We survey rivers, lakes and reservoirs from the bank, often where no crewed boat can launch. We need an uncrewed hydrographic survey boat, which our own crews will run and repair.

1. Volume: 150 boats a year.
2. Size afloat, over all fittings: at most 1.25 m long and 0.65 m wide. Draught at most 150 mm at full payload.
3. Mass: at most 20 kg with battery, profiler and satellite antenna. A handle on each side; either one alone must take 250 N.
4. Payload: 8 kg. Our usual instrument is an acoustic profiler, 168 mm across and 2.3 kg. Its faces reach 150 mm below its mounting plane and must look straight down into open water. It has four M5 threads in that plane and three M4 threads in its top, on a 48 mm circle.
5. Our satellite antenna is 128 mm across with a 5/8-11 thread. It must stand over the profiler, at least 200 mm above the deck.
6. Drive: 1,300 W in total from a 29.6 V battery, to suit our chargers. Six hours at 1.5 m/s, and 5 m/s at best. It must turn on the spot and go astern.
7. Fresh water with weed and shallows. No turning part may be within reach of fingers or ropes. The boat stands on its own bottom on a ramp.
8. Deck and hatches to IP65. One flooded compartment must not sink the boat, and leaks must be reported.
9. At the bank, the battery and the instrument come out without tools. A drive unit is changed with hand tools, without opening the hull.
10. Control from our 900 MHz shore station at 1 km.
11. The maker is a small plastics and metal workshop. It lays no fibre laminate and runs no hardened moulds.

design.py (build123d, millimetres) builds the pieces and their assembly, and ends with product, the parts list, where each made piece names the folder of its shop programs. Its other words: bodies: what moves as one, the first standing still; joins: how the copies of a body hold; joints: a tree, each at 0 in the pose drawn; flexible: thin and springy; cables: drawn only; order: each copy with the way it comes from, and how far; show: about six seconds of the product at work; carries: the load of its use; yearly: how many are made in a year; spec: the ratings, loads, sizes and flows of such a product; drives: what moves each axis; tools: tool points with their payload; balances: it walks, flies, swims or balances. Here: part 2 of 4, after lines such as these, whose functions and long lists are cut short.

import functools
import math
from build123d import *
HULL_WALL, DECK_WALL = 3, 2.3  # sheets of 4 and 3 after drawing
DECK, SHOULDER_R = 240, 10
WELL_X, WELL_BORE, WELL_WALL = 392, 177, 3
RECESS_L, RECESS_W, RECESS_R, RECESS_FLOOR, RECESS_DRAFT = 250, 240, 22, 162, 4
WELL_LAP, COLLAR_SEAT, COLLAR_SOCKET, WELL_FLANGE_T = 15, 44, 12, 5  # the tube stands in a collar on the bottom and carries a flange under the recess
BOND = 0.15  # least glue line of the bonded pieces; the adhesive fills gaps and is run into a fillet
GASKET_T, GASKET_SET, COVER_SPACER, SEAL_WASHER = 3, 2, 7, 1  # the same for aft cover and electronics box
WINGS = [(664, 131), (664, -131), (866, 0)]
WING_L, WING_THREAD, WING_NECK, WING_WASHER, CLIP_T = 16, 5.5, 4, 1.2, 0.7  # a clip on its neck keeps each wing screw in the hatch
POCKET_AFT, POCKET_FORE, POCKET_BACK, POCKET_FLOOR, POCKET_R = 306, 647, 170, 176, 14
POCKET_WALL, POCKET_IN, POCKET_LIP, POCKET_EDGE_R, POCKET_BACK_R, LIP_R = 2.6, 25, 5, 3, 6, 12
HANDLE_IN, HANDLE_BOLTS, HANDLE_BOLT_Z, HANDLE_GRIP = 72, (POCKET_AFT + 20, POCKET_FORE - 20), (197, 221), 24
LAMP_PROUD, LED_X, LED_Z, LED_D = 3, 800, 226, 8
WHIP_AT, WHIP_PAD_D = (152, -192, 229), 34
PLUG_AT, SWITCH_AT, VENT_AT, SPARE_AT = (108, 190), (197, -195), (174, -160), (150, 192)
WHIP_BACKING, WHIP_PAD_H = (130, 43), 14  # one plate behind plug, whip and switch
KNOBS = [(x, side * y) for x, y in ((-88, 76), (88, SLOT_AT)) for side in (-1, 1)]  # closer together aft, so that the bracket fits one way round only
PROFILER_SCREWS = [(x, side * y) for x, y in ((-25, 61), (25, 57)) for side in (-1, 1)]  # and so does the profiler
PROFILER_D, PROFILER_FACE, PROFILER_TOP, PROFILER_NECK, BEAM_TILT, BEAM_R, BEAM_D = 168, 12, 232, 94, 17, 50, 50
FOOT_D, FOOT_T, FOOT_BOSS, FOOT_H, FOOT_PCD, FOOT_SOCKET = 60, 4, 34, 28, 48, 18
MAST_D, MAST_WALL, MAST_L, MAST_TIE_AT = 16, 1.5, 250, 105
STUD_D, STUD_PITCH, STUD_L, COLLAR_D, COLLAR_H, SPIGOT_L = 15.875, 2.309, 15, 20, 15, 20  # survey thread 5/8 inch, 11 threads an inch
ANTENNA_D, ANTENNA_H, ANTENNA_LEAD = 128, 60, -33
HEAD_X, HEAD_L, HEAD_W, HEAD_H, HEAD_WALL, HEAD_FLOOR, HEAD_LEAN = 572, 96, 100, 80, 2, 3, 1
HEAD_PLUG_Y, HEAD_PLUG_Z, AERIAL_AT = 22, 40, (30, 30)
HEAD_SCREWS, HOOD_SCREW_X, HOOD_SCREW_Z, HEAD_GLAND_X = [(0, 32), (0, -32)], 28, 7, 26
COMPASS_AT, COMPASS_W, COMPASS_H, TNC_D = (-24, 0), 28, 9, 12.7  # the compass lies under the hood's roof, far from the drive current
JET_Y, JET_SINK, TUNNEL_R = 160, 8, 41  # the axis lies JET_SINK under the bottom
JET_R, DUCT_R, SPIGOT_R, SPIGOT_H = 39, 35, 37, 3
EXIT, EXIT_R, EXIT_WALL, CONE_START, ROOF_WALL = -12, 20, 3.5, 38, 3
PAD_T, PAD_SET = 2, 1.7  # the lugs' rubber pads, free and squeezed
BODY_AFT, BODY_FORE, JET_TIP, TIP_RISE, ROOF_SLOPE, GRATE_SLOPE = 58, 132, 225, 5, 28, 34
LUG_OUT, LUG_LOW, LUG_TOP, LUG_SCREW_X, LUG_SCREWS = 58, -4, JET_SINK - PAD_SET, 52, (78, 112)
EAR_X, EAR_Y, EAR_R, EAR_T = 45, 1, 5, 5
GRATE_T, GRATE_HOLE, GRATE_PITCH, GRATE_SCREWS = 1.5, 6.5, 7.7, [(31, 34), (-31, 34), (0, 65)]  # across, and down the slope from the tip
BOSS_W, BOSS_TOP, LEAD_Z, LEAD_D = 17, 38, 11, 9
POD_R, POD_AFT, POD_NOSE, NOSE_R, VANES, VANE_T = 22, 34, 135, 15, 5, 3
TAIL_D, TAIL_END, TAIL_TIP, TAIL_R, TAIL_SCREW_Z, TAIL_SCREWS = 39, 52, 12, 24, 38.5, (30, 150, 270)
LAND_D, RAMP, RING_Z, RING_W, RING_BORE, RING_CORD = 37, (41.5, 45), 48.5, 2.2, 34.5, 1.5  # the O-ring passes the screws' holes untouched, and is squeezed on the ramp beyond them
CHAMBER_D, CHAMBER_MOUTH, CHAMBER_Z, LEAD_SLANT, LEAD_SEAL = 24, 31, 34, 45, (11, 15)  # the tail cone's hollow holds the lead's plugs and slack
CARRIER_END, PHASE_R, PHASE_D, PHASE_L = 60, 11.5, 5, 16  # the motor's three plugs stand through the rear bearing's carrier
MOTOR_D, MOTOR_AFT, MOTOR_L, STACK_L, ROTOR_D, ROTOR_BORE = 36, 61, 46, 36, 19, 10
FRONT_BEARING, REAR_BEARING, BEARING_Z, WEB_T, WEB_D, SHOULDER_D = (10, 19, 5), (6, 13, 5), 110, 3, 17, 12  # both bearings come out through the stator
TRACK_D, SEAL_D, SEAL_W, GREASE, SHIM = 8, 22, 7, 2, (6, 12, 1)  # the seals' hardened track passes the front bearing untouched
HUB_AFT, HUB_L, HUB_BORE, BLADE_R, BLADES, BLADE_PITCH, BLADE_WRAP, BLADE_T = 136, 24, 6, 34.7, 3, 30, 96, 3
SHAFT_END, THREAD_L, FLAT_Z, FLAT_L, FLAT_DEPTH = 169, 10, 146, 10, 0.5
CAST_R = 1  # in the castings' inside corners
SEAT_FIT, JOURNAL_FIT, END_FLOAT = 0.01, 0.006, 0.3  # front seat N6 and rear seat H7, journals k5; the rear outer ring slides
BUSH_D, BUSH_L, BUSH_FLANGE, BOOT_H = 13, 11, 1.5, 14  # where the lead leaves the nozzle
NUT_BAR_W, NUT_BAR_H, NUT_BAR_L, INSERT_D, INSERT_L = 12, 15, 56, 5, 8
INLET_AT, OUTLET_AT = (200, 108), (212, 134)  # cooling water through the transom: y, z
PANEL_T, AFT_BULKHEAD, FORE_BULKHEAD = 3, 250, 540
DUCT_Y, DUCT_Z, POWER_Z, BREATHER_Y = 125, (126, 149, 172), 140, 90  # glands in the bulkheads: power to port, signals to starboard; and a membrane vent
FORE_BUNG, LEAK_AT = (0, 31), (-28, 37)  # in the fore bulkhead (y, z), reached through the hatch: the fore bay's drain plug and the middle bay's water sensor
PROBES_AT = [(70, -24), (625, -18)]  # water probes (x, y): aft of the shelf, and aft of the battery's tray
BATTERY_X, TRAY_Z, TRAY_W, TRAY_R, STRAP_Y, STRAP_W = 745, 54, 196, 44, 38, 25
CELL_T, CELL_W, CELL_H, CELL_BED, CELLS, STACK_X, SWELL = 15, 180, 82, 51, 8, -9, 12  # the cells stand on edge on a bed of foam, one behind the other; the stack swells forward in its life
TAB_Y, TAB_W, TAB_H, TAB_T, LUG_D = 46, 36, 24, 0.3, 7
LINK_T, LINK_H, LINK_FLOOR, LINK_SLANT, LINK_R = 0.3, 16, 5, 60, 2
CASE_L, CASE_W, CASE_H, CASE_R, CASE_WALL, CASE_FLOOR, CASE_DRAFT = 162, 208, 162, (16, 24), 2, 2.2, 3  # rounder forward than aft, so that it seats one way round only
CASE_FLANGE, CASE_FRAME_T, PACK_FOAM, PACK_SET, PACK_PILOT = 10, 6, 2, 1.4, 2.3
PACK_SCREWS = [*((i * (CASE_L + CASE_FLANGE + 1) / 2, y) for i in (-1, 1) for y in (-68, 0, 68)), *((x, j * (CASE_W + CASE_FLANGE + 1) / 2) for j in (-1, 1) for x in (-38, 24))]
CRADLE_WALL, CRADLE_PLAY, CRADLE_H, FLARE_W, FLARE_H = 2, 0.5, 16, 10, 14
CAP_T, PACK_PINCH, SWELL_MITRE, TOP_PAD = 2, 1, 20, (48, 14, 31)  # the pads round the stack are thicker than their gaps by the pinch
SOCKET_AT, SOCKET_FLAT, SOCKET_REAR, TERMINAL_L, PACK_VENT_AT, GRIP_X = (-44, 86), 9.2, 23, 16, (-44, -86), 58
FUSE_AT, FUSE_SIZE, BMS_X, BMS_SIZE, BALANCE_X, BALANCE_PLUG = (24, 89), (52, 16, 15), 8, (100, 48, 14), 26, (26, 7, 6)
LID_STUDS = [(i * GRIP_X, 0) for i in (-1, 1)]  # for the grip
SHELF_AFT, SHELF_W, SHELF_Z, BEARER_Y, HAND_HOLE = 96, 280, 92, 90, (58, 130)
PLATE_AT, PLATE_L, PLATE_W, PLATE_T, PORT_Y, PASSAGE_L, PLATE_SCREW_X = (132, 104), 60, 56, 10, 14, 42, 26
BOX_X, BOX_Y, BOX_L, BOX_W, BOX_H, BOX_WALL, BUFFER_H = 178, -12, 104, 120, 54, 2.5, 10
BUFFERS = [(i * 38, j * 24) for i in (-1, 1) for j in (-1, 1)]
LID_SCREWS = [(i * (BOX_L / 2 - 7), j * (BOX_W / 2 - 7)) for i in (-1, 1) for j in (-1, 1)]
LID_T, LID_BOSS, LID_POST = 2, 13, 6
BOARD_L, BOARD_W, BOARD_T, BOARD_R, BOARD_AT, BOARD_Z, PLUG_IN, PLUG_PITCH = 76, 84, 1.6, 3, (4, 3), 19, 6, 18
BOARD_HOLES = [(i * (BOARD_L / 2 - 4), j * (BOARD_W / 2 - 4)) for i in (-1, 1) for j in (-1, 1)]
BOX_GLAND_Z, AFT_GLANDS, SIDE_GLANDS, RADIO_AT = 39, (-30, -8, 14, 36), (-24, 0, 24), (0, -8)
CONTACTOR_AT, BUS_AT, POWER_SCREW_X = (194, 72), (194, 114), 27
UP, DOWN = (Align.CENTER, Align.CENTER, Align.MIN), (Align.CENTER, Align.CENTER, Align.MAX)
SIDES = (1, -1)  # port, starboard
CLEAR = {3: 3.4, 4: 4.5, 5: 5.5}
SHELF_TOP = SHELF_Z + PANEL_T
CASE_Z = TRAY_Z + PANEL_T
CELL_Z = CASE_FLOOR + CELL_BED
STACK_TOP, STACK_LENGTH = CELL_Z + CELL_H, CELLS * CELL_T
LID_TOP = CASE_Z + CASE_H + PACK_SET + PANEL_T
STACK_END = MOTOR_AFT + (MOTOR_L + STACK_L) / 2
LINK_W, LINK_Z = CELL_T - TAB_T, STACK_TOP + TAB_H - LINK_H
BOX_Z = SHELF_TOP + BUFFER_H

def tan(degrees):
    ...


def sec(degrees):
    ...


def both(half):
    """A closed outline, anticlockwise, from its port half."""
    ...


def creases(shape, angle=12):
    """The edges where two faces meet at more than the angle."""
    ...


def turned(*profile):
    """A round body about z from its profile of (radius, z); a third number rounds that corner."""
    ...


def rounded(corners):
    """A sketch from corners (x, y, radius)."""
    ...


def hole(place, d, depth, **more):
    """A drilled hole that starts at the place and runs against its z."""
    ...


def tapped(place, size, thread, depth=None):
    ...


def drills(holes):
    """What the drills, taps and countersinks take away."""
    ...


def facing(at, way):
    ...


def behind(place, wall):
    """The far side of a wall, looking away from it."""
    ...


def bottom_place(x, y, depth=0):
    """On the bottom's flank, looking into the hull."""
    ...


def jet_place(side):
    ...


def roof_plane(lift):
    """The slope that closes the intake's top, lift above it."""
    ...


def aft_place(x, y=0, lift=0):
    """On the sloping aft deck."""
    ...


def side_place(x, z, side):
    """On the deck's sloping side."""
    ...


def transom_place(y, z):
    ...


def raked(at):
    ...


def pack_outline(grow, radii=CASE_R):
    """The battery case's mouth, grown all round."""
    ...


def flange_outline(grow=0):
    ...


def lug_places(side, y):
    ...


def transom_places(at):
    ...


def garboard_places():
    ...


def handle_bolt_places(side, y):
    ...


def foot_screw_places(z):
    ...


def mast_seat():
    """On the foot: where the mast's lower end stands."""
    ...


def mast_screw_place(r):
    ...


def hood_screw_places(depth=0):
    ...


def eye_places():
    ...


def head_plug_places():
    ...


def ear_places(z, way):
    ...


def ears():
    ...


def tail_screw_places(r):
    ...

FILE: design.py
def jet_body_casting(stock=0):
    """Duct, stator vanes, motor pod and mounting lugs in one piece."""
    aft, fore, pod = BODY_AFT - SPIGOT_H - stock, BODY_FORE + SPIGOT_H + stock, POD_AFT - stock
    spigot = SPIGOT_R - 0.03 + stock
    with BuildPart() as part:
        with BuildSketch(Plane.XY.offset(BODY_AFT - stock)):
            with Locations((0, LUG_LOW)):
                Rectangle(2 * LUG_OUT, LUG_TOP - LUG_LOW, align=(Align.CENTER, Align.MIN))
            fillet(vertices(), 1.5)
            Circle(JET_R)
            Circle(DUCT_R, mode=Mode.SUBTRACT)
        extrude(amount=BODY_FORE - BODY_AFT + 2 * stock)
        lead = [(spigot, aft), (spigot, fore)] if stock else [(spigot - 0.5, aft), (spigot, aft + 0.5), (spigot, fore - 0.5), (spigot - 0.5, fore)]
        add(turned((DUCT_R, aft), *lead, (DUCT_R, fore)))
        for k in range(VANES):
            with BuildSketch(Plane(Rot(0, 0, 90 + 360 / VANES * k) * Plane.YZ.offset(NOSE_R).location)), Locations((0, (BODY_AFT + BODY_FORE) / 2)):
                SlotOverall(BODY_FORE - BODY_AFT - 8, VANE_T, rotation=90)
            extrude(amount=DUCT_R + 1 - NOSE_R)
        add(turned((0, pod), (POD_R, pod), (POD_R, BEARING_Z + 2, 40), (NOSE_R, POD_NOSE), *([(NOSE_R, POD_NOSE + stock)] if stock else []), (0, POD_NOSE + stock)))
        fillet([e for e in creases(part.part) if BODY_AFT < e.center().Z < BODY_FORE], CAST_R)
        core = [(MOTOR_D / 2 - stock, pod), (MOTOR_D / 2 - stock, STACK_END - stock), (MOTOR_D / 2 - 1 - stock, STACK_END), (MOTOR_D / 2 - 1 - stock, BEARING_Z - stock, 1),
                (WEB_D / 2 - stock, BEARING_Z - stock), (WEB_D / 2 - stock, fore)]
        add(turned((0, pod), *(core if stock else pod_bore()), (0, fore)), mode=Mode.SUBTRACT)
    return part.part


def pod_bore():
    """From aft: the tail cone's seat, the ramp, the land of O-ring and carrier, the stator's seat and shoulder, the bearing's seat, the web, the seals' seat."""
    seat, web, seals = (FRONT_BEARING[1] - SEAT_FIT) / 2, BEARING_Z + FRONT_BEARING[2], (SEAL_D - SEAT_FIT) / 2
    return [(TAIL_D / 2 + 0.4, POD_AFT), (TAIL_D / 2, POD_AFT + 1), (TAIL_D / 2, RAMP[0]), (LAND_D / 2, RAMP[1]), (LAND_D / 2, CARRIER_END),
            (MOTOR_D / 2, CARRIER_END), (MOTOR_D / 2, STACK_END), (MOTOR_D / 2 - 1, STACK_END), (MOTOR_D / 2 - 1, BEARING_Z), (seat + 0.4, BEARING_Z), (seat, BEARING_Z + 0.4), (seat, web),
            (WEB_D / 2, web), (WEB_D / 2, web + WEB_T), (seals, web + WEB_T), (seals, POD_NOSE - 1), (seals + 0.4, POD_NOSE)]


def jet_body_holes():
    return [*(tapped(p, 4, 8.5) for z, way in ((BODY_AFT, -1), (BODY_FORE, 1)) for p in ear_places(z, way)),
            *(hole(facing((i * LUG_SCREW_X, LUG_LOW, z), (0, -1, 0)), CLEAR[4], LUG_TOP - LUG_LOW + 1) for i in SIDES for z in LUG_SCREWS),
            *(hole(p, CLEAR[3], 3.5, countersink=6.8) for p in tail_screw_places(POD_R))]


def make_jet_body():
    with BuildPart() as part:
        add(jet_body_casting())
        add(drills(jet_body_holes()), mode=Mode.SUBTRACT)
    return part.part


def barb_seat():
    """On the nozzle. The hole slants forward, so the jet rams cooling water into it."""
    return facing((0, BOSS_TOP - 5, EXIT + 5), (0, 1, -1))


def lead_exit():
    return facing((0, BOSS_TOP, LEAD_Z), (0, 1, 0))


def socket_profile(face, way):
    """Takes the body's spigot; from the mouth inward."""
    floor = face + way * (SPIGOT_H + 0.2)
    return [(SPIGOT_R + 0.4, face), (SPIGOT_R, face + way * 0.4), (SPIGOT_R, floor), (DUCT_R, floor)]


def nozzle_bore(stock):
    socket = [(DUCT_R, BODY_AFT + stock)] if stock else socket_profile(BODY_AFT, -1)
    return turned((0, BODY_AFT + stock), *socket, (DUCT_R, CONE_START), (EXIT_R, EXIT), (0, EXIT))


def nozzle_casting(stock=0):
    front = BODY_AFT + stock
    with BuildPart() as part:
        add(turned((0, EXIT), (EXIT_R + EXIT_WALL, EXIT), (JET_R, CONE_START), (JET_R, front), (0, front)))
        fillet(part.edges().filter_by(GeomType.CIRCLE).sort_by(Axis.Z)[1], 60)
        extrude(Pos(0, 0, BODY_AFT - EAR_T) * ears(), amount=EAR_T + stock)
        with BuildSketch(Plane.YZ):
            Polygon((EXIT_R, EXIT), (BOSS_TOP - 10, EXIT), (BOSS_TOP, EXIT + 10), (BOSS_TOP, CONE_START + 6), (EXIT_R, CONE_START + 6), align=None)
        extrude(amount=BOSS_W / 2, both=True)
        add(nozzle_bore(stock), mode=Mode.SUBTRACT)
    return part.part


def nozzle_holes():
    return [*(hole(p, CLEAR[4], EAR_T + 1) for p in ear_places(BODY_AFT, 1)), hole(lead_exit(), BUSH_D, 15), tapped(barb_seat(), 5, 6.5, 16)]


def make_nozzle():
    with BuildPart() as part:
        add(nozzle_casting())
        add(drills(nozzle_holes()), mode=Mode.SUBTRACT)
    return part.part


def grate_plane():
    """The intake's slanted mouth: y runs down the slope from the tip."""
    return Plane((0, TIP_RISE, JET_TIP), x_dir=(-1, 0, 0), z_dir=(0, -1, tan(GRATE_SLOPE)))


def liner_profile():
    """The socket, and the bore that the impeller runs in."""
    end = HUB_AFT + HUB_L - 2
    return [*socket_profile(BODY_FORE, 1), (DUCT_R, end - 1), (DUCT_R - 1, end)]


def intake_room(stock):
    back = BODY_FORE - stock
    with BuildPart() as room:
        add(turned((0, back), *([(DUCT_R - 1, back)] if stock else liner_profile()), (DUCT_R - 1, JET_TIP), (0, JET_TIP)))
        split(bisect_by=roof_plane(-ROOF_WALL), keep=Keep.BOTTOM)
        for x, down in GRATE_SCREWS:  # ribs that take the grate's screws
            at = grate_plane().from_local_coords((x, down))
            with Locations((at.X * 1.1, at.Y + 1, at.Z - 11)):
                Box(14 if x else 8, 20, 40, align=UP, mode=Mode.SUBTRACT)
    return room.part


def intake_casting(stock=0):
    back = BODY_FORE - stock
    with BuildPart() as part:
        with Locations((0, 0, back)):
            Cylinder(JET_R, JET_TIP - 2 - back, align=UP)
        split(bisect_by=roof_plane(0), keep=Keep.BOTTOM)
        split(bisect_by=grate_plane(), keep=Keep.BOTTOM)
        extrude(Pos(0, 0, back) * ears(), amount=EAR_T + stock)
        add(intake_room(stock), mode=Mode.SUBTRACT)
    return part.part


def intake_holes():
    return [*(hole(p, CLEAR[4], EAR_T + 1) for p in ear_places(BODY_FORE, -1)), *(tapped(grate_plane().location * Pos(at), 3, 5.5, 7) for at in GRATE_SCREWS)]


def make_intake():
    with BuildPart() as part:
        add(intake_casting())
        add(drills(intake_holes()), mode=Mode.SUBTRACT)
    return part.part


def make_grate():
    sine = tan(GRATE_SLOPE) / sec(GRATE_SLOPE)
    centre, long, rows = TIP_RISE / sine, JET_R / sine, GRATE_PITCH * math.sqrt(3) / 2
    spots = [((i + j % 2 / 2) * GRATE_PITCH, 7.5 + j * rows) for j in range(12) for i in range(-5, 6)]
    spots = [(x, y) for x, y in spots if math.hypot(x / (JET_R - 6.5), (y - centre) / (long - 7)) < 1 and all(math.dist((x, y), at) > GRATE_HOLE / 2 + 3 for at in GRATE_SCREWS)]
    with BuildPart() as part:
        with BuildSketch():
            with Locations((0, centre)):
                Ellipse(JET_R - 0.5, long - 2.5)
            split(bisect_by=Plane.XZ.offset(-3), keep=Keep.BOTTOM)
            fillet(vertices().group_by(Axis.Y)[0], 2)
            with Locations(*spots):
                Circle(GRATE_HOLE / 2, mode=Mode.SUBTRACT)
            with Locations(*GRATE_SCREWS):
                Circle(CLEAR[3] / 2, mode=Mode.SUBTRACT)
        extrude(amount=GRATE_T)
    return part.part


def make_lug_pad():
    """Beds the jet on the hull, and keeps its hum from the profiler."""
    with BuildPart() as part:
        with BuildSketch():
            RectangleRounded(NUT_BAR_W, BODY_FORE - BODY_AFT, 2)
            with GridLocations(0, LUG_SCREWS[1] - LUG_SCREWS[0], 1, 2):
                Circle(CLEAR[4] / 2, mode=Mode.SUBTRACT)
        extrude(amount=PAD_T)
    return part.part


def tail_profile():
    """Outside, from the tip; the groove takes an O-ring 34.5 x 1.5."""
    seat, land, root = TAIL_D / 2 - 0.03, LAND_D / 2 - 0.03, LAND_D / 2 - 0.8 * RING_CORD
    return [(3, TAIL_TIP), (POD_R, POD_AFT - 2), (POD_R, POD_AFT), (seat, POD_AFT), (seat, RAMP[0] - 0.5), (land, RAMP[1] - 0.5), (land, RING_Z - RING_W / 2), (root, RING_Z - RING_W / 2),
            (root, RING_Z + RING_W / 2), (land, RING_Z + RING_W / 2), (land, TAIL_END - 0.5), (land - 0.5, TAIL_END)]


def tail_bore():
    """The chamber; it narrows behind the plugs, so that the screws' holes stay blind."""
    step = MOTOR_AFT - PHASE_L - 1
    return [(CHAMBER_MOUTH / 2, TAIL_END), (CHAMBER_MOUTH / 2, step), (CHAMBER_D / 2, step - 2), (CHAMBER_D / 2, CHAMBER_Z), (0, CHAMBER_Z)]


def lead_entry():
    """On the tail cone's flank. From here the lead bends up to the nozzle's bush, at three times its diameter."""
    z = LEAD_Z + 3 * LEAD_D * (1 - math.sin(math.radians(LEAD_SLANT)))
    return facing((0, (CHAMBER_Z - z) * tan(LEAD_SLANT), z), (0, tan(LEAD_SLANT), -1))


def tail_holes():
    return [*(tapped(p, 3, 4.5, 5.5) for p in tail_screw_places(TAIL_D / 2)), hole(lead_entry() * Pos(0, 0, 0.5), LEAD_SEAL[0], 28)]


def make_tail_cone():
    with BuildPart() as part:
        with BuildSketch(Plane.XZ):
            with BuildLine():
                RadiusArc(*tail_profile()[:2], -TAIL_R)
                Polyline(*tail_profile()[1:], *tail_bore(), (0, TAIL_TIP), tail_profile()[0])
            make_face()
        revolve(axis=Axis.Z)
        add(drills(tail_holes()), mode=Mode.SUBTRACT)
    return part.part


def phase_places(z):
    return [Rot(0, 0, 90 + 120 * k) * Pos(PHASE_R, 0, z) for k in range(3)]


def carrier_profile():
    """Outside from aft, then the rear bearing's seat, relieved under the inner ring."""
    land, seat, floor = LAND_D / 2 - 0.02, (REAR_BEARING[1] + SEAT_FIT) / 2, CARRIER_END - REAR_BEARING[2] - END_FLOAT
    return [(5, TAIL_END), (land, TAIL_END), (land, CARRIER_END - 0.2), (land - 0.2, CARRIER_END), (seat + 0.3, CARRIER_END), (seat, CARRIER_END - 0.3), (seat, floor), (5, floor)]


def carrier_holes():
    return [hole(p, PHASE_D + 1, CARRIER_END - TAIL_END + 1) for p in phase_places(CARRIER_END)]


def make_bearing_carrier():
    """The tail cone holds it against the pod's shoulder."""
    with BuildPart() as part:
        add(turned(*carrier_profile()))
        add(drills(carrier_holes()), mode=Mode.SUBTRACT)
    return part.part


def shaft_profile():
    """From aft: the rear seat, the rotor's seat, the collar, the front seat, the seals' track, the hub's seat and the thread."""
    rear, front, rotor, track, hub = (REAR_BEARING[0] + JOURNAL_FIT) / 2, (FRONT_BEARING[0] + JOURNAL_FIT) / 2, ROTOR_BORE / 2 - 0.02, TRACK_D / 2, HUB_BORE / 2 - 0.015
    start, web, shoulder = CARRIER_END - REAR_BEARING[2], BEARING_Z + FRONT_BEARING[2], HUB_AFT - SHIM[2]
    return [(0, start), (rear - 0.4, start), (rear, start + 0.4), (rear, CARRIER_END), (4, CARRIER_END), (4, MOTOR_AFT + 2), (rotor - 0.5, MOTOR_AFT + 2), (rotor, MOTOR_AFT + 2.5), (rotor, STACK_END),
            (SHOULDER_D / 2, STACK_END), (SHOULDER_D / 2, BEARING_Z), (front, BEARING_Z), (front, web), (track, web + 2), (track, shoulder - 1), (track - 0.3, shoulder),
            (hub, shoulder), (hub, SHAFT_END - 0.7), (hub - 0.7, SHAFT_END), (0, SHAFT_END)]


def make_shaft():
    with BuildPart() as part:
        add(turned(*shaft_profile()))
        with Locations((HUB_BORE / 2 - FLAT_DEPTH, 0, FLAT_Z)):
            Box(HUB_BORE, HUB_BORE, FLAT_L, align=(Align.MIN, Align.CENTER, Align.CENTER), mode=Mode.SUBTRACT)
    return part.part


def blade(hand, turn, under=None):
    """A blade of constant pitch, thickest in the middle and flared at the root. With under: all that lies below its middle, down to that z."""
    sections = []
    for k in range(9):
        angle, thick = BLADE_WRAP * (k / 8 - 0.5), BLADE_T * (1 - 0.55 * (k / 4 - 1) ** 2)
        z = FLAT_Z - 1 + BLADE_PITCH * angle / 360
        low, high, out = (z - thick / 2, z + thick / 2, BLADE_R + 1) if under is None else (under, z, BLADE_R + 6)
        flare = 2 * CAST_R * (under is None)
        corners = [(NOSE_R - CAST_R, 0, low - flare), (NOSE_R + CAST_R, 0, low), (out, 0, low), (out, 0, high), (NOSE_R + CAST_R, 0, high), (NOSE_R - CAST_R, 0, high + flare)]
        sections.append(Rot(0, 0, turn + hand * angle) * Wire.make_polygon(corners))
    return Solid.make_loft(sections)


def blade_turns():
    return [(k + 0.5) * 360 / BLADES for k in range(BLADES)]


def impeller_casting(hand, stock=0):
    with BuildPart() as part:
        with Locations((0, 0, HUB_AFT - stock)):
            Cylinder(NOSE_R, HUB_L + 2 * stock, align=UP)
        add([blade(hand, turn) for turn in blade_turns()])
    return part.part


def impeller_profile():
    nose = HUB_AFT + HUB_L
    return [(HUB_BORE / 2, HUB_AFT), (BLADE_R, HUB_AFT), (BLADE_R, nose - 6), (NOSE_R + 0.5, nose - 6), (NOSE_R - 7, nose), (HUB_BORE / 2, nose)]


def impeller_holes():
    return [tapped(facing((NOSE_R, 0, FLAT_Z), (1, 0, 0)), 4, NOSE_R - 1.4, NOSE_R + 0.2)]


def impeller(hand):
    with BuildPart() as part:
        add(impeller_casting(hand))
        add(turned(*impeller_profile()), mode=Mode.INTERSECT)
        add(drills(impeller_holes()), mode=Mode.SUBTRACT)
    return part.part


def make_right_impeller():
    return impeller(1)


def make_left_impeller():
    return impeller(-1)


# ---- Battery
def slab(length, width, thickness, radius, holes=()):
    """A flat panel with round corners and holes (x, y, d)."""
    with BuildPart() as part:
        with BuildSketch():
            RectangleRounded(length, width, radius)
            for x, y, d in holes:
                with Locations((x, y)):
                    Circle(d / 2, mode=Mode.SUBTRACT)
        extrude(amount=thickness)
    return part.part


def case_side(z, depth):
    """How far the case's wall lies outside its mouth at z, depth under its skin."""
    return (z - CASE_H) * tan(CASE_DRAFT) - depth


def case_body(depth, floor):
    with BuildPart() as part:
        with BuildSketch(Plane.XY.offset(CASE_H)):
            add(pack_outline(-depth))
        extrude(amount=floor - CASE_H, taper=CASE_DRAFT)
        fillet(part.edges().group_by(Axis.Z)[0], 5 - depth)
    return part.part


def pack_plate(thickness, inside, holes):
    """With the flange's outline, an opening if inside is given, and holes (x, y, d)."""
    with BuildPart() as part:
        with BuildSketch():
            add(flange_outline())
            if inside is not None:
                add(pack_outline(inside), mode=Mode.SUBTRACT)
            for x, y, d in holes:
                with Locations((x, y)):
                    Circle(d / 2, mode=Mode.SUBTRACT)
        extrude(amount=thickness)
    return part.part


def pack_screw_holes(d):
    return [(x, y, d) for x, y in PACK_SCREWS]


def make_battery_case():
    with BuildPart() as part:
        add(case_body(0, 0))
        add(Pos(0, 0, CASE_H - CASE_WALL) * pack_plate(CASE_WALL, None, pack_screw_holes(CLEAR[3])))
        add(case_body(CASE_WALL, CASE_FLOOR), mode=Mode.SUBTRACT)
    return part.part


def make_battery_frame():
    """Stiffens the flange from below, clear of its root, and takes the lid's screws."""
    return pack_plate(CASE_FRAME_T, 1, pack_screw_holes(PACK_PILOT))


def make_battery_gasket():
    return pack_plate(PACK_FOAM, -CASE_WALL, pack_screw_holes(CLEAR[3]))


def keyed(d, flat):
    """A circle with a flat to port."""
    with BuildSketch() as sketch:
        Circle(d / 2)
        split(bisect_by=Plane.XZ.offset(-flat))
    return sketch.sketch


def make_battery_lid():
    """It carries no lead: it drops over the socket, which stands wired on the cells' cap until its nut lifts it 3 clear."""
    with BuildPart() as part:
        add(pack_plate(PANEL_T, None, [(*PACK_VENT_AT, 12.2), *((x, y, CLEAR[4]) for x, y in LID_STUDS), *pack_screw_holes(CLEAR[3])]))
        extrude(Pos(SOCKET_AT) * keyed(20.5, SOCKET_FLAT + 0.25), amount=PANEL_T, mode=Mode.SUBTRACT)
    return part.part


def make_cell_pad():
    """The bed that brings the cells' tabs up to the cap, and lid and grip up to the hatch. Of firm foam, so that the top pads stay squeezed."""
    return slab(STACK_LENGTH + SWELL, CELL_W - 4, CELL_BED, 8)


def wedge_section(wall, stack):
    """Across the gap between the stack and a leaning wall: out from the stack, and up."""
    gap = lambda z: round(wall + case_side(z, CASE_WALL) - stack, 1)
    low, high = CELL_Z + 2, STACK_TOP - 2
    return [(-PACK_PINCH, low), (gap(low), low), (gap(high), high), (-PACK_PINCH, high)]


def wedge(section, length, mitre=0):
    """The length is that at the stack; mitred ends draw in toward the wall."""
    with BuildPart() as part:
        with BuildSketch(Plane.YZ):
            Polygon(*section, align=None)
        extrude(amount=length, both=True)
        for end in SIDES:
            split(bisect_by=Plane((end * length / 2, 0, 0), z_dir=(-end, -tan(mitre), 0)))
    return part.part


SIDE_WEDGE = wedge_section(CASE_W / 2, CELL_W / 2), CASE_L - 2 * CASE_R[1]
END_WEDGE = wedge_section(CASE_L / 2, STACK_LENGTH / 2 - STACK_X), CELL_W - 10
SWELL_WEDGE = wedge_section(CASE_L / 2, STACK_LENGTH / 2 + STACK_X), CELL_W - 4, SWELL_MITRE


def make_side_pad():
    return wedge(*SIDE_WEDGE)


def make_end_pad():
    return wedge(*END_WEDGE)


def make_swell_pad():
    """Presses the stack together over its whole width, and yields as it swells. Fully swollen, the front cell is 10 from the end wall and over 4 from the case's corners."""
    return wedge(*SWELL_WEDGE)


def make_cell_cap():
    """Lies on the cells' shoulders, and carries management unit and fuse. The tabs move in its windows as the cells swell."""
    with BuildPart() as part:
        with BuildSketch():
            add(pack_outline(case_side(STACK_TOP, CASE_WALL + 0.5)))
            with Locations(*((STACK_X + SWELL / 4, side * TAB_Y) for side in SIDES)):
                RectangleRounded(STACK_LENGTH + SWELL - 4, TAB_W + 3, 2, mode=Mode.SUBTRACT)
        extrude(amount=CAP_T)
    return part.part


def make_cell_link():
    """A loop of soft copper strip, of the tabs' own section. Only its upright ends touch the tabs, 17 above the pouches, and are welded to them by ultrasound,
    with the anvil inside the loop. Loop and tabs bend by less than 0.2% as the cells swell."""
    knee = (LINK_W - LINK_FLOOR) / 2 * tan(LINK_SLANT)
    with BuildPart() as part:
        with BuildSketch(Plane.XZ):
            for inside, mode in ((0, Mode.ADD), (LINK_T, Mode.SUBTRACT)):
                r = LINK_R + LINK_T - inside
                half = [(LINK_FLOOR / 2 - inside * tan(LINK_SLANT / 2), inside, r), (LINK_W / 2 - inside, knee + inside * tan(45 - LINK_SLANT / 2), r), (LINK_W / 2 - inside, LINK_H, 0)]
                add(rounded([*half, *((-x, z, r) for x, z, r in reversed(half))]), mode=mode)
        extrude(amount=TAB_W / 2, both=True)
    return part.part


def make_top_pad():
    """Of firm foam. Two of them, squeezed by a sixth between cap and lid, keep the stack down with over twice its weight."""
    with BuildPart() as part:
        Box(*TOP_PAD, align=UP)
    return part.part


def make_battery_tray():
    x, y = CASE_L / 2 + CASE_FLANGE, TRAY_W / 2
    with BuildPart() as part:
        with BuildSketch():
            add(rounded([(*corner, TRAY_R if corner[0] > 0 else 24) for corner in both([(-x, y), (x, y)])]))
            with GridLocations(70, 70, 2, 2):
                Circle(22, mode=Mode.SUBTRACT)
        extrude(amount=PANEL_T)
    return part.part


def make_battery_cradle():
    """Its flare catches a pack that is lowered 10 off; a pack that is turned round stays on top of it."""
    def funnel(out):
        levels = ((0, 0), (CRADLE_H, 0), (CRADLE_H + FLARE_H, FLARE_W))
        return Solid.make_loft([(Pos(0, 0, z) * pack_outline(case_side(z, -CRADLE_PLAY) + flare + out)).wire() for z, flare in levels], ruled=True)
    with BuildPart() as part:
        add(funnel(CRADLE_WALL))
        add(funnel(0), mode=Mode.SUBTRACT)
    return part.part


# ---- Equipment shelf
def plate_screw_spots():
    return [(PLATE_AT[0], side * PLATE_AT[1] + i * PLATE_SCREW_X) for side in SIDES for i in SIDES]


def power_screw_spots():
    return [(x + i * POWER_SCREW_X, y) for x, y in (CONTACTOR_AT, BUS_AT) for i in SIDES]


def buffer_spots():
    return [(BOX_X + x, BOX_Y + y) for x, y in BUFFERS]


def make_shelf():
    """Nothing that needs a hand lies under it. The hole under the electronics box is for the glue fillets on its bearers."""
    middle = (SHELF_AFT + AFT_BULKHEAD) / 2
    holes = [*((x, y, CLEAR[3]) for x, y in plate_screw_spots()), *((x, y, CLEAR[4]) for x, y in (*power_screw_spots(), *buffer_spots()))]
    with BuildPart() as part:
        add(slab(AFT_BULKHEAD - SHELF_AFT, SHELF_W, PANEL_T, 10, [(x - middle, y, d) for x, y, d in holes]))
        with BuildSketch(), Locations((BOX_X - middle, BOX_Y)):
            RectangleRounded(*HAND_HOLE, 20)
        extrude(amount=PANEL_T, mode=Mode.SUBTRACT)
    return part.part


def port_places():
    return [facing((-PLATE_L / 2, i * PORT_Y, PLATE_T / 2), (-1, 0, 0)) for i in SIDES]


def plug_place():
    return facing((PASSAGE_L - 2 - PLATE_L / 2, PLATE_W / 2, PLATE_T / 2), (0, 1, 0))


def cold_plate_holes():
    """Two passages and the cross hole that joins them."""
    return [tapped(plug_place(), 5, 6, PLATE_W / 2 + PORT_Y), *(tapped(p, 5, 6, PASSAGE_L) for p in port_places()),
            *(hole(Pos(i * PLATE_SCREW_X, 0, PLATE_T), CLEAR[3], PLATE_T + 1) for i in SIDES)]


def make_cold_plate():
    with BuildPart() as part:
        Box(PLATE_L, PLATE_W, PLATE_T, align=UP)
        add(drills(cold_plate_holes()), mode=Mode.SUBTRACT)
    return part.part


def box_gland_places():
    return [*(facing((-BOX_L / 2, y, BOX_GLAND_Z), (-1, 0, 0)) for y in AFT_GLANDS), *(facing((x, -BOX_W / 2, BOX_GLAND_Z), (0, -1, 0)) for x in SIDE_GLANDS)]


def board_spots():
    return [(BOARD_AT[0] + x, BOARD_AT[1] + y) for x, y in BOARD_HOLES]


def board_plugs():
    """On the board, each before its gland: starboard drive, water sensors, supply, port drive; radio, sensor head, lamps."""
    return [*((PLUG_IN - BOARD_L / 2, (k - 1.5) * PLUG_PITCH) for k in range(len(AFT_GLANDS))), *((max(x, -16) - BOARD_AT[0], PLUG_IN - BOARD_W / 2) for x in SIDE_GLANDS)]


def box_rim():
    with BuildSketch() as sketch:
        RectangleRounded(BOX_L, BOX_W, 5)
        RectangleRounded(BOX_L - 2 * BOX_WALL - 2, BOX_W - 2 * BOX_WALL - 2, 2, mode=Mode.SUBTRACT)
        with Locations(*LID_SCREWS):
            Circle(LID_BOSS / 2)
        fillet(sketch.face().inner_wires()[0].vertices(), 2)
    return sketch.sketch

def make_electronics_box():
    with BuildPart() as part:
        add(slab(BOX_L, BOX_W, BOX_H, 5))
        offset(amount=-BOX_WALL, openings=part.faces().sort_by(Axis.Z)[-1])
        extrude(Pos(0, 0, BOX_H) * box_rim(), amount=-3)
        with Locations(*((x, y, BOX_H) for x, y in LID_SCREWS)):
            Cylinder(LID_BOSS / 2, 10, align=DOWN)
            Cylinder(LID_POST / 2, GASKET_SET, align=UP)  # the lid stops on these
            Hole(1.15, 7)
        with Locations(*((x, y, BOARD_Z) for x, y in board_spots())):
            Cylinder(3.5, BOARD_Z - 1, align=DOWN)
            Hole(1.15, BOARD_Z - 2)
        with Locations(*BUFFERS):
            Hole(CLEAR[4] / 2, BOX_WALL + 1)
        with Locations(*box_gland_places()):
            Hole(12.2 / 2, BOX_WALL + 0.5)
    return part.part


def make_box_gasket():
    with BuildPart() as part:
        with BuildSketch():
            add(box_rim())
            with Locations(*LID_SCREWS):
                Circle(LID_POST / 2 + 0.2, mode=Mode.SUBTRACT)
        extrude(amount=GASKET_T)
    return part.part


def make_box_lid():
    return slab(BOX_L, BOX_W, LID_T, 5, [(x, y, CLEAR[3]) for x, y in LID_SCREWS])


def make_main_board():
    return slab(BOARD_L, BOARD_W, BOARD_T, BOARD_R, [(x, y, 3.2) for x, y in BOARD_HOLES])


# ---- Bought: screws, nuts, bearings and seals
def screw(d, length, head):
    """head: its profile from the bearing face up."""
    with BuildPart() as part:
        add(turned((0, -length), (d / 2 - 0.4, -length), (d / 2, 0.4 - length), *head, (0, head[-1][1])))
        with BuildSketch(Plane.XY.offset(head[-1][1])):
            RegularPolygon(0.3 * d, 6, major_radius=False)
        extrude(amount=-0.35 * d, mode=Mode.SUBTRACT)
    return part.part


def cap_screw(d, length):
    r = {3: 2.75, 4: 3.5, 5: 4.25}[d]
    return screw(d, length, [(d / 2, 0), (r, 0), (r, 0.9 * d), (r - 0.1 * d, d)])


def button_screw(d, length):
    return screw(d, length, [(d / 2, 0), (0.95 * d, 0), (0.95 * d, 0.08 * d), (0.75 * d, 0.35 * d), (0.39 * d, 0.55 * d)])


def countersunk_screw(d, length):
    return screw(d, length, [(d / 2, -0.62 * d), (1.12 * d, 0)])


def set_screw(d, length):
    return screw(d, length, [(d / 2, 0)])


def tapping_screw(length):
    return turned((0, -length), (0.3, -length), (1.45, 2.3 - length), (1.45, 0), (2.75, 0), (2.75, 1.4), (1.8, 2.4), (0, 2.4))


def nut(d, flats, height, collar=0):
    with BuildPart() as part:
        with BuildSketch():
            RegularPolygon(flats / 2, 6, major_radius=False)
        extrude(amount=height)
        if collar:
            Cylinder(0.47 * flats, height + collar, align=UP)
        Hole(d / 2)
    return part.part


def sleeve(bore, outside, length):
    return turned((bore / 2, 0), (outside / 2, 0), (outside / 2, length), (bore / 2, length))


def bonding_nut(d):
    """Its flange is glued to the panel."""
    return turned((d / 2, 0), (d + 2, 0), (d + 2, 1), (d / 2 + 1.5, 1), (d / 2 + 1.5, d + 2), (d / 2, d + 2))


def make_lead_bush():
    """Flared inside, where the lead bends, with a tapered boot outside."""
    r, out = LEAD_D / 2, BUSH_D / 2
    return turned((out - 0.6, -BUSH_L), (out, -BUSH_L), (out, 0), (out + 1, 0), (out + 1, BUSH_FLANGE), (out, BUSH_FLANGE), (r + 1, BOOT_H), (r, BOOT_H), (r, -2))


def make_o_ring():
    with BuildPart() as part:
        Torus((RING_BORE + RING_CORD) / 2, RING_CORD / 2)
    return part.part


def make_shaft_seal():
    r, out = TRACK_D / 2, SEAL_D / 2
    return turned((out - 0.5, 0), (out, 0.7), (out, 6.3), (out - 0.5, SEAL_W), (out - 2, SEAL_W), (out - 2, 2), (r + 2.1, 2), (r + 2.5, 6.2), (r + 1.6, 6.6), (r, 5), (r + 1.4, 2), (r + 1.5, 0))


def make_motor_stator():
    r, turns, bore = MOTOR_D / 2 - 0.02, (MOTOR_L - STACK_L) / 2, ROTOR_D / 2 + 0.5
    with BuildPart() as part:
        add(turned((bore + 1, 0), (r - 1.5, 0), (r - 1.5, turns), (r, turns), (r, MOTOR_L - turns), (r - 1.5, MOTOR_L - turns), (r - 1.5, MOTOR_L), (bore + 1, MOTOR_L),
                   (bore + 1, MOTOR_L - turns), (bore, MOTOR_L - turns), (bore, turns), (bore + 1, turns)))
        with Locations(*phase_places(0)):
            Cylinder(PHASE_D / 2, PHASE_L, align=DOWN)  # its sleeved bullet plugs, with the lead's sockets on them
    return part.part


def make_wing_screw():
    """M5, with a neck above its thread."""
    with BuildPart() as part:
        add(turned((0, -WING_L), (2, -WING_L), (2.5, 0.5 - WING_L), (2.5, WING_THREAD - WING_L), (WING_NECK / 2, WING_THREAD - WING_L), (WING_NECK / 2, 0), (6, 0), (6, 2), (3, 4), (0, 4)))
        with BuildSketch(Plane.XZ):
            add(rounded([(-5, 1, 0), (5, 1, 0), (12, 7, 2), (12, 13, 3), (-12, 13, 3), (-12, 7, 2)]))
        extrude(amount=1.2, both=True)
    return part.part


def make_wing_clip():
    """DIN 6799, for a groove of 4."""
    with BuildPart() as part:
        add(sleeve(WING_NECK, 9, CLIP_T))
        Box(9, 3.35, 2, align=(Align.MIN, Align.CENTER, Align.CENTER), mode=Mode.SUBTRACT)
    return part.part


def make_star_knob():
    """DIN 6336, 25 with a stud M5 x 20."""
    with BuildPart() as part:
        with BuildSketch(Plane.XY.offset(8)) as star:
            Circle(12.5)
            with PolarLocations(14.5, 5):
                Circle(5.5, mode=Mode.SUBTRACT)
            fillet(star.vertices(), 1.5)
        extrude(amount=8)
        chamfer(part.edges().group_by(Axis.Z)[-1], 1)
        Cylinder(6, 8, align=UP)
        Cylinder(2.5, 20, align=DOWN)
    return part.part


# ---- Bought: cooling water
def barbs(start, way):
    """The profile of a tail for a hose of 4 bore, from its shoulder to its tip."""
    return [(r, start + way * z) for r, z in ((2, 0), (2, 3), (2.4, 3), (1.9, 8.5), (2.4, 8.5), (1.9, BARB_L), (1.25, BARB_L))]


BARB_L, BARB_HEX, FITTING_FLANGE, FITTING_THREAD, HOSE_BORE, HOSE_D = 14, 4, 2, 9, 4, 7


def make_hose_barb():
    with BuildPart() as part:
        add(nut(2.5, 8, BARB_HEX))
        add(turned((1.25, -4.5), (2.5, -4.5), (2.5, 0), (2, 0), *barbs(BARB_HEX, 1)))
    return part.part


def transom_fitting(outside):
    return turned(*reversed(barbs(-FITTING_THREAD, -1)), (4, -FITTING_THREAD), (4, 0), (6, 0), (6, FITTING_FLANGE), *outside)


def hose(start, end, *between):
    """Pushed over the tails at start and end."""
    a, b = Plane(start), Plane(end)
    tips = a.origin + a.z_dir * BARB_L, b.origin + b.z_dir * BARB_L
    with BuildPart() as part:
        with BuildLine():
            Line(a.origin, tips[0])
            Spline(tips[0], *between, tips[1], tangents=(a.z_dir, -b.z_dir))
            Line(tips[1], b.origin)
        with BuildSketch(a):
            Circle(HOSE_D / 2)
            Circle(HOSE_BORE / 2, mode=Mode.SUBTRACT)
        sweep()
    return part.part


def make_hose_tie():
    with BuildPart() as part:
        add(sleeve(HOSE_D - 0.2, HOSE_D + 1.8, 2.5))
        with Locations((0, HOSE_D / 2 + 2, 1.25)):
            Box(5, 3.6, 4.7)
    return part.part


def make_hose_clamp():
    """Its ear is pinched shut."""
    with BuildPart() as part:
        add(sleeve(HOSE_D - 0.2, HOSE_D + 0.8, 5))
        with Locations((0, HOSE_D / 2 + 1.3, 2.5)):
            Box(5, 2.4, 5)
    return part.part


def make_mast_tie():
    """Lies aslant round the mast and the two leads that cross it."""
    with BuildPart() as part:
        with BuildSketch():
            Ellipse(MAST_D / 2 + 1, 20)
            Ellipse(MAST_D / 2, 19, mode=Mode.SUBTRACT)
        extrude(amount=20, both=True)
        Box(60, 60, 3.6, rotation=(0, -55, 0), mode=Mode.INTERSECT)
        with Locations((0, -21.2, 0)):
            Box(6, 4, 6, rotation=(0, -55, 0))
    return part.part


def tie_place(tail):
    """Behind the tail's first barb, with the head or ear uppermost."""
    way = Plane(tail).z_dir
    return Plane(tail.position + way * 5, x_dir=Vector(0, 0, 1).cross(way), z_dir=way).location


def plate_place(side):
    """With its ports outboard."""
    return Pos(PLATE_AT[0], side * PLATE_AT[1], SHELF_TOP) * Rot(0, 0, -side * 90)


def make_jet_hose(side):
    return hose(jet_place(side) * barb_seat() * Pos(0, 0, BARB_HEX), transom_place(side * INLET_AT[0], INLET_AT[1]) * Pos(0, 0, FITTING_FLANGE), (-36, side * (JET_Y + 14), INLET_AT[1] - 4))


def make_plate_hose(side, at, port):
    """port: -1 the aft one, 1 the forward one."""
    return hose(behind(transom_place(side * at[0], at[1]), FITTING_THREAD), plate_place(side) * port_places()[SIDES.index(side * port)] * Pos(0, 0, BARB_HEX))


# ---- Bought: deck fittings, aerials and instruments. A threaded stem goes through the panel, with a nut behind
PLUG_H, WHIP_L, WHIP_BASE, COILS, COIL_L, TNC_L, GLAND_H, HEAD_PLUG_OUT, HEAD_PLUG_ARM = 54, 700, 48, (172, 462), 32, 46, 20, 11, 16
POWER_GLAND_H, POWER_PAIR, WIRE_D, BUSH_T, SENSOR_H = 24, 7, 6, 2, 10


def fitting(stem, length, *above, bore=0):
    return turned((bore / 2, -length), (stem / 2, -length), (stem / 2, 0), *above, (bore / 2, above[-1][1]))


def make_power_socket():
    return fitting(20, 12, (14, 0), (14, 3), (12.5, 4), (12.5, 11), (10, 11), (10, 17))


def make_jet_plug():
    return turned((10, 11), (12, 11), (12, 24), (10.5, 25), (10.5, 40), (0, 40), (0, 17), (10, 17))


def make_jet_plug_nut():
    return turned((0, 40), (11.5, 40), (11.5, 49), (7, PLUG_H), (0, PLUG_H))


def make_battery_socket():
    """Goes through the lid from below, and its nut draws the seal in its flange up to it. Its terminals open fore (plus) and aft (minus)."""
    with BuildPart() as part:
        with Locations((0, 0, -PANEL_T)):
            add(turned((0, 0), (14, 0), (14, -4), (10, -4), (10, -12), (0, -12)))
            with Locations((0, 0, -SOCKET_REAR)):
                add(block(TERMINAL_L, 20, SOCKET_REAR - 12))
        with BuildSketch(Plane.XY.offset(-PANEL_T)):
            add(keyed(20, SOCKET_FLAT))
        extrude(amount=PANEL_T + 11)
        chamfer(part.edges().group_by(Axis.Z)[-1], 0.5)
    return part.part


def make_battery_plug():
    with BuildPart() as part:
        add(turned((10, 5), (12, 5), (12, 25), (0, 25), (0, 12), (10, 12)))
        with Locations((-12, 0, 18)):
            Box(24, 22, 12)
    return part.part


def make_gland():
    with BuildPart() as part:
        add(fitting(12, 8, (6, 6), (7.5, 6), (7.5, 15), (5, GLAND_H), bore=6.5))
        add(nut(6.5, 15, 4))
    return part.part


def make_power_gland():
    with BuildPart() as part:
        add(fitting(20, 9, (10, 5), (10, 7), (12, 7), (12, 18), (9, POWER_GLAND_H)))
        add(nut(1, 24, 5))
        Cylinder(1, 5, align=UP)
        with GridLocations(POWER_PAIR, 0, 2, 1):
            Hole(WIRE_D / 2)
    return part.part


def make_drain_plug():
    with BuildPart() as part:
        add(fitting(12, 8, (9, 0), (9, 2.5)))
        with BuildSketch(Plane.XZ), Locations((0, 5)):
            RectangleRounded(17, 9, 2)
        extrude(amount=1.5, both=True)
    return part.part


def make_garboard_plug():
    with BuildPart() as part:
        add(fitting(12, 8, (9, 0), (9, 1), (7, 2.5)))
        with Locations((0, 0, 12)):
            Cylinder(12, 2.4, rotation=(90, 0, 0), mode=Mode.SUBTRACT)  # the slot for a coin
    return part.part


def make_drain_bush():
    """Bonded in by its flange, with a thread M12 x 1.5."""
    return turned((6, -6), (8, -6), (8, 0), (11, 0), (11, BUSH_T), (6, BUSH_T))


def make_whip_rod():
    with BuildPart() as part:
        add(turned((0, WHIP_BASE), (6.5, WHIP_BASE), (6.5, 118), (3, 130), (2.5, COILS[0]), (1.5, COILS[0]), (1.5, COILS[1] - 6), (2.5, COILS[1]), (1.5, COILS[1]),
                   (1.5, COILS[1] + COIL_L), (2.5, COILS[1] + COIL_L), (1.3, COILS[1] + COIL_L + 6), (1.2, WHIP_L - 4), (2, WHIP_L - 3), (2, WHIP_L, 1.8), (0, WHIP_L)))
    return part.part


def head_plug(stem):
    with BuildPart() as part:
        add(fitting(stem, 8, (7.5, 0), (7.5, 4), (5.5, 4), (5.5, HEAD_PLUG_OUT + 5)))
        with Locations((0, 0, HEAD_PLUG_OUT)):
            Cylinder(4.5, HEAD_PLUG_ARM, rotation=(0, 90, 0), align=UP)
    return part.part


def beam_places():
    """The profiler's four faces, in its own frame."""
    return [Rot(0, 0, 45 + 90 * k) * facing((BEAM_R, 0, PROFILER_FACE + (BEAM_R - 20) * tan(BEAM_TILT)), (tan(BEAM_TILT), 0, -1)) for k in range(4)]


def make_profiler():
    r, edge = PROFILER_D / 2, PROFILER_FACE + (PROFILER_D / 2 - 20) * tan(BEAM_TILT)
    with BuildPart() as part:
        add(turned((0, PROFILER_FACE), (20, PROFILER_FACE), (r, edge), (r, 62), (75, 70), (75, RECESS_FLOOR), (PROFILER_NECK / 2, RECESS_FLOOR), (PROFILER_NECK / 2, PROFILER_TOP - 5), (PROFILER_NECK / 2 - 5, PROFILER_TOP), (0, PROFILER_TOP)))
        with Locations(*beam_places()):
            Hole(BEAM_D / 2, 3)
        with Locations((0, 0, edge + 2)), PolarLocations(r - 14, 4):  # the sunk screws between its faces
            Cylinder(5, 12, align=DOWN, mode=Mode.SUBTRACT)
            Cylinder(3.5, 4, align=DOWN)
        with Locations(*(Pos(x, y, RECESS_FLOOR) for x, y in PROFILER_SCREWS)):
            Hole(2.5, 11)
        with Locations(*foot_screw_places(PROFILER_TOP)):
            Hole(2, 11)
        with Locations((FOOT_D / 2 + 7, 0, PROFILER_TOP)):
            Cylinder(5, 12, align=UP)  # its plug
    return part.part


def make_antenna_base():
    with BuildPart() as part:
        add(turned((STUD_D / 2, 0), (ANTENNA_D / 2, 0), (ANTENNA_D / 2, 4), (20, 4), (16, STUD_L + 6), (0, STUD_L + 6), (0, STUD_L + 2), (STUD_D / 2, STUD_L + 2)))
        with Locations((ANTENNA_LEAD, 0)):
            add(turned((0, 0), (0, -TNC_L), (3.5, -TNC_L), (6, -20), (7, -18), (7, 0)))  # TNC plug and boot
    return part.part


def make_radome():
    r = ANTENNA_D / 2
    with BuildPart() as part:
        with BuildSketch(Plane.XZ):
            add(rounded([(0, 4, 0), (r, 4, 0), (r, 13, 5), (r - 6, 18, 6), (r - 17, ANTENNA_H - 8, 12), (16, ANTENNA_H, 60), (0, ANTENNA_H, 0)]))
        revolve(axis=Axis.Z)
        add(turned((0, 4), (r - 10, 4), (r - 22, ANTENNA_H - 14), (0, ANTENNA_H - 6)), mode=Mode.SUBTRACT)
    return part.part


# ---- Bought: electrics
ESC_H, ESC_PLUG_AT, ESC_PLUG_H, CONTACTOR_H, BUS_H, STUD_X, BUS_BAR_Y = 22, (-8, 0), 26, 54, 22, 12, 14
MODULE_X, MODULE_H, RADIO_H = -12, 24, 12


def block(length, width, height):
    with BuildPart() as part:
        Box(length, width, height, align=UP)
        fillet(part.edges().filter_by(Axis.Z), 3)
    return part.part


def make_speed_controller():
    with BuildPart() as part:
        add(slab(PLATE_L, 14, 3, 3, [(i * PLATE_SCREW_X, 0, CLEAR[3]) for i in SIDES]))
        add(block(44, PLATE_W - 4, ESC_H))
        with Locations((*ESC_PLUG_AT, ESC_H)):
            Cylinder(8, 7, align=UP)  # the motor lead's socket
    return part.part


def make_motor_plug():
    return turned((8, 0), (10, 0), (10, 18), (7, ESC_PLUG_H), (0, ESC_PLUG_H), (0, 6), (8, 6))


def power_unit(body, width, height, studs):
    with BuildPart() as part:
        add(slab(2 * POWER_SCREW_X + 10, width, 3, 5, [(i * POWER_SCREW_X, 0, CLEAR[4]) for i in SIDES]))
        add(body)
        with Locations(*studs):
            Cylinder(3, height, align=UP)
    return part.part


def make_contactor():
    return power_unit(turned((0, 0), (20, 0), (20, CONTACTOR_H - 10), (18, CONTACTOR_H - 8), (0, CONTACTOR_H - 8)), 30, CONTACTOR_H, [(i * STUD_X, 0) for i in SIDES])


def make_bus_block():
    """Plus and the fused ways inboard, minus outboard, and four blade fuses between them."""
    with BuildPart() as part:
        add(power_unit(block(42, 40, BUS_H - 6), 40, BUS_H, [(i * STUD_X, j * BUS_BAR_Y) for i in (-1, 0, 1) for j in SIDES]))
        with GridLocations(9, 0, 4, 1):
            Box(4, 11, BUS_H, align=UP)
    return part.part


def make_cell():
    with BuildPart() as part:
        Box(CELL_T, CELL_W, CELL_H, align=UP)
        fillet(part.edges().filter_by(Axis.X), 5)
        with Locations(*((0, side * TAB_Y, CELL_H) for side in SIDES)):
            Box(TAB_T, TAB_W, TAB_H, align=UP)
    return part.part


def make_tab_lug():
    """Its blank palm lies on an end tab's top, on x = 0; the barrel points along y."""
    with BuildPart() as part:
        Box(1.5, 20, LUG_D + 1, align=(Align.MIN, Align.MAX, Align.CENTER))
        with BuildSketch(Plane.XZ), Locations((LUG_D / 2, 0)):
            Circle(LUG_D / 2 - 0.2)
        extrude(amount=-14)
    return part.part


def make_battery_management():
    with BuildPart() as part:
        add(block(*BMS_SIZE))
        with Locations((BALANCE_X - BMS_X, 0, BMS_SIZE[2])):
            Box(*BALANCE_PLUG, align=UP)  # keyed, nine ways
    return part.part


def make_battery_grip():
    foot, top, rise, thick = GRIP_X - 8, GRIP_X - 16, 28, 3
    with BuildPart() as part:
        with BuildSketch(Plane.XZ):
            add(rounded([(0, rise, 0), (top, rise, 8), (foot, 0, 4), (GRIP_X + 8, 0, 0), (GRIP_X + 8, thick, 0), (foot + 2.3, thick, 1), (top + 2.3, rise + thick, 11), (0, rise + thick, 0)]))
            mirror(about=Plane.YZ)
        extrude(amount=10, both=True)
        with Locations(*((i * GRIP_X, 0) for i in SIDES)):
            Hole(CLEAR[4] / 2)
    return part.part


def make_strap():
    length, height = CASE_L + 2 * CASE_FLANGE, LID_TOP - TRAY_Z
    with BuildPart() as part:
        with BuildSketch(Plane.XZ), Locations((0, height / 2)):
            RectangleRounded(length + 2.4, height + 2.4, 1.5)
            Rectangle(length, height, mode=Mode.SUBTRACT)
        extrude(amount=STRAP_W / 2, both=True)
        with Locations((30, 0, height + 1)):
            add(block(36, STRAP_W + 6, 8))  # cam buckle
    return part.part


# ---- Where the copies stand
JETS = [jet_place(side) for side in SIDES]
FLAT = Plane.YZ.location  # stands a bulkhead up
BRACKET_AT = Pos(WELL_X, 0, RECESS_FLOOR)
PROFILER_AT = Pos(WELL_X, 0, 0)
FOOT_AT = Pos(WELL_X, 0, PROFILER_TOP)
MAST_AT = FOOT_AT * mast_seat()
ANTENNA_AT = MAST_AT * Pos(0, 0, MAST_L + COLLAR_H)
HEAD_AT = Pos(HEAD_X, 0, DECK)
CASE_AT = Pos(BATTERY_X, 0, CASE_Z)
BOX_AT = Pos(BOX_X, BOX_Y, BOX_Z)
LID_AT = Pos(BATTERY_X, 0, LID_TOP)
CAP_AT = CASE_AT * Pos(0, 0, STACK_TOP + CAP_T)
CELL_XS = [STACK_X + (k - (CELLS - 1) / 2) * CELL_T for k in range(CELLS)]
LINKS = [(x + CELL_T / 2, SIDES[k % 2] * TAB_Y) for k, x in enumerate(CELL_XS[:-1])]  # the cells face each way in turn; the pack's two ends lie to starboard
END_TABS = [CASE_AT * Pos(x + way * TAB_T / 2, 4 - TAB_Y, STACK_TOP + TAB_H - LUG_D / 2 - 0.5) * Rot(0, 90 - way * 90, 0) for x, way in ((CELL_XS[0], -1), (CELL_XS[-1], 1))]  # minus, plus
SOCKETS = [*(aft_place(PLUG_AT[0], side * PLUG_AT[1]) for side in SIDES), LID_AT * Pos(SOCKET_AT)]
OPEN_SIDES = ((AFT_BULKHEAD, -1), (FORE_BULKHEAD + PANEL_T, 1))  # of the bulkheads: the sides that are reached through the hatches


def on_bulkhead(k, y, z):
    x, way = OPEN_SIDES[k]
    return Plane((x, y, z), x_dir=(0, 1, 0), z_dir=(way, 0, 0)).location


POWER_GLANDS = [on_bulkhead(k, DUCT_Y, POWER_Z) for k in range(2)]
VENTS = [(aft_place(*VENT_AT), DECK_WALL), *((on_bulkhead(k, BREATHER_Y, DUCT_Z[1]), PANEL_T) for k in range(2)), (LID_AT * Pos(PACK_VENT_AT), PANEL_T)]
GLANDS = [*((on_bulkhead(k, -DUCT_Y, z), PANEL_T) for k in range(2) for z in DUCT_Z), *((BOX_AT * p, BOX_WALL) for p in box_gland_places()), (HEAD_AT * Pos(HEAD_GLAND_X, 0, 0), DECK_WALL)]
BUSHES = [*garboard_places(), on_bulkhead(1, *FORE_BUNG), on_bulkhead(1, *LEAK_AT)]
PROBES = [bottom_place(*at, HULL_WALL + BOND) for at in PROBES_AT]
PROFILER_SOCKET, ANTENNA_SOCKET = (HEAD_AT * p for p in head_plug_places())
STEMS_12 = [*GLANDS, *VENTS, *((HEAD_AT * p, HEAD_WALL) for p in eye_places()), (PROFILER_SOCKET, HEAD_WALL)]
STEMS_16 = [(raked(WHIP_AT), DECK_WALL + BOND + WHIP_PAD_H), (aft_place(*SWITCH_AT), DECK_WALL + PANEL_T), (aft_place(*SPARE_AT), DECK_WALL)]
SOCKET_NUTS = [*(behind(p, DECK_WALL + PANEL_T) for p in SOCKETS[:2]), SOCKETS[2], *(behind(p, PANEL_T) for p in POWER_GLANDS)]
WHIP_FOOT, SWITCH, SPARE = (p for p, _ in STEMS_16)
FITTINGS = [*transom_places(INLET_AT), *transom_places(OUTLET_AT)]
LEDS = [side_place(LED_X, LED_Z, side) for side in SIDES]
AERIAL = HEAD_AT * Pos(*AERIAL_AT, HEAD_H)
COMPASS = HEAD_AT * Pos(*COMPASS_AT, HEAD_H - HEAD_WALL - COMPASS_H)
BOLTS = [p for side in SIDES for p in handle_bolt_places(side, POCKET_BACK + HANDLE_GRIP)]
NUT_DEPTHS = [*[DECK_WALL] * len(WINGS), *[DECK_WALL + BOND + WELL_FLANGE_T] * len(KNOBS), *[DECK_WALL] * len(HEAD_SCREWS), *[HANDLE_GRIP + POCKET_WALL] * len(BOLTS)]
BARBS = [*(jet * barb_seat() for jet in JETS), *(plate_place(side) * p for side in SIDES for p in port_places())]
OUTER_TAILS = [*(p * Pos(0, 0, BARB_HEX) for p in BARBS[:2]), *(p * Pos(0, 0, FITTING_FLANGE) for p in FITTINGS[:2])]
INNER_TAILS = [*(p * Pos(0, 0, BARB_HEX) for p in BARBS[2:]), *(behind(p, FITTING_THREAD) for p in FITTINGS)]
LUGS = [p for side in SIDES for p in lug_places(side, LUG_LOW)]
EARS = [jet * p for jet in JETS for p in (*ear_places(BODY_FORE + EAR_T, 1), *ear_places(BODY_AFT - EAR_T, -1))]
TAIL_FIXINGS = [jet * p for jet in JETS for p in tail_screw_places(POD_R)]
HOOD_FIXINGS = [HEAD_AT * p for p in hood_screw_places()]
MAST_FIXING = FOOT_AT * mast_screw_place(MAST_D / 2 + 8)
HUB_FIXINGS = [jet * facing((HUB_BORE / 2 - FLAT_DEPTH + 12, 0, FLAT_Z), (1, 0, 0)) for jet in JETS]
PLATE_PLUGS = [plate_place(side) * plug_place() for side in SIDES]
MOTOR_PLUGS = [plate_place(side) * Pos(*ESC_PLUG_AT, PLATE_T + ESC_H + 1) for side in SIDES]


def along_lug(jet, i, y):
    """Midway between a lug's screws, looking away from the hull."""
    return jet * Plane((i * LUG_SCREW_X, y, sum(LUG_SCREWS) / 2), x_dir=(1, 0, 0), z_dir=(0, -1, 0)).location


def edgewise(y):
    """Stands a stringer or bearer up, with its middle at y."""
    return Plane.XZ.offset(-y - PANEL_T / 2).location


NUT_BARS = [along_lug(jet, i, JET_SINK + HULL_WALL + BOND) for jet in JETS for i in SIDES]
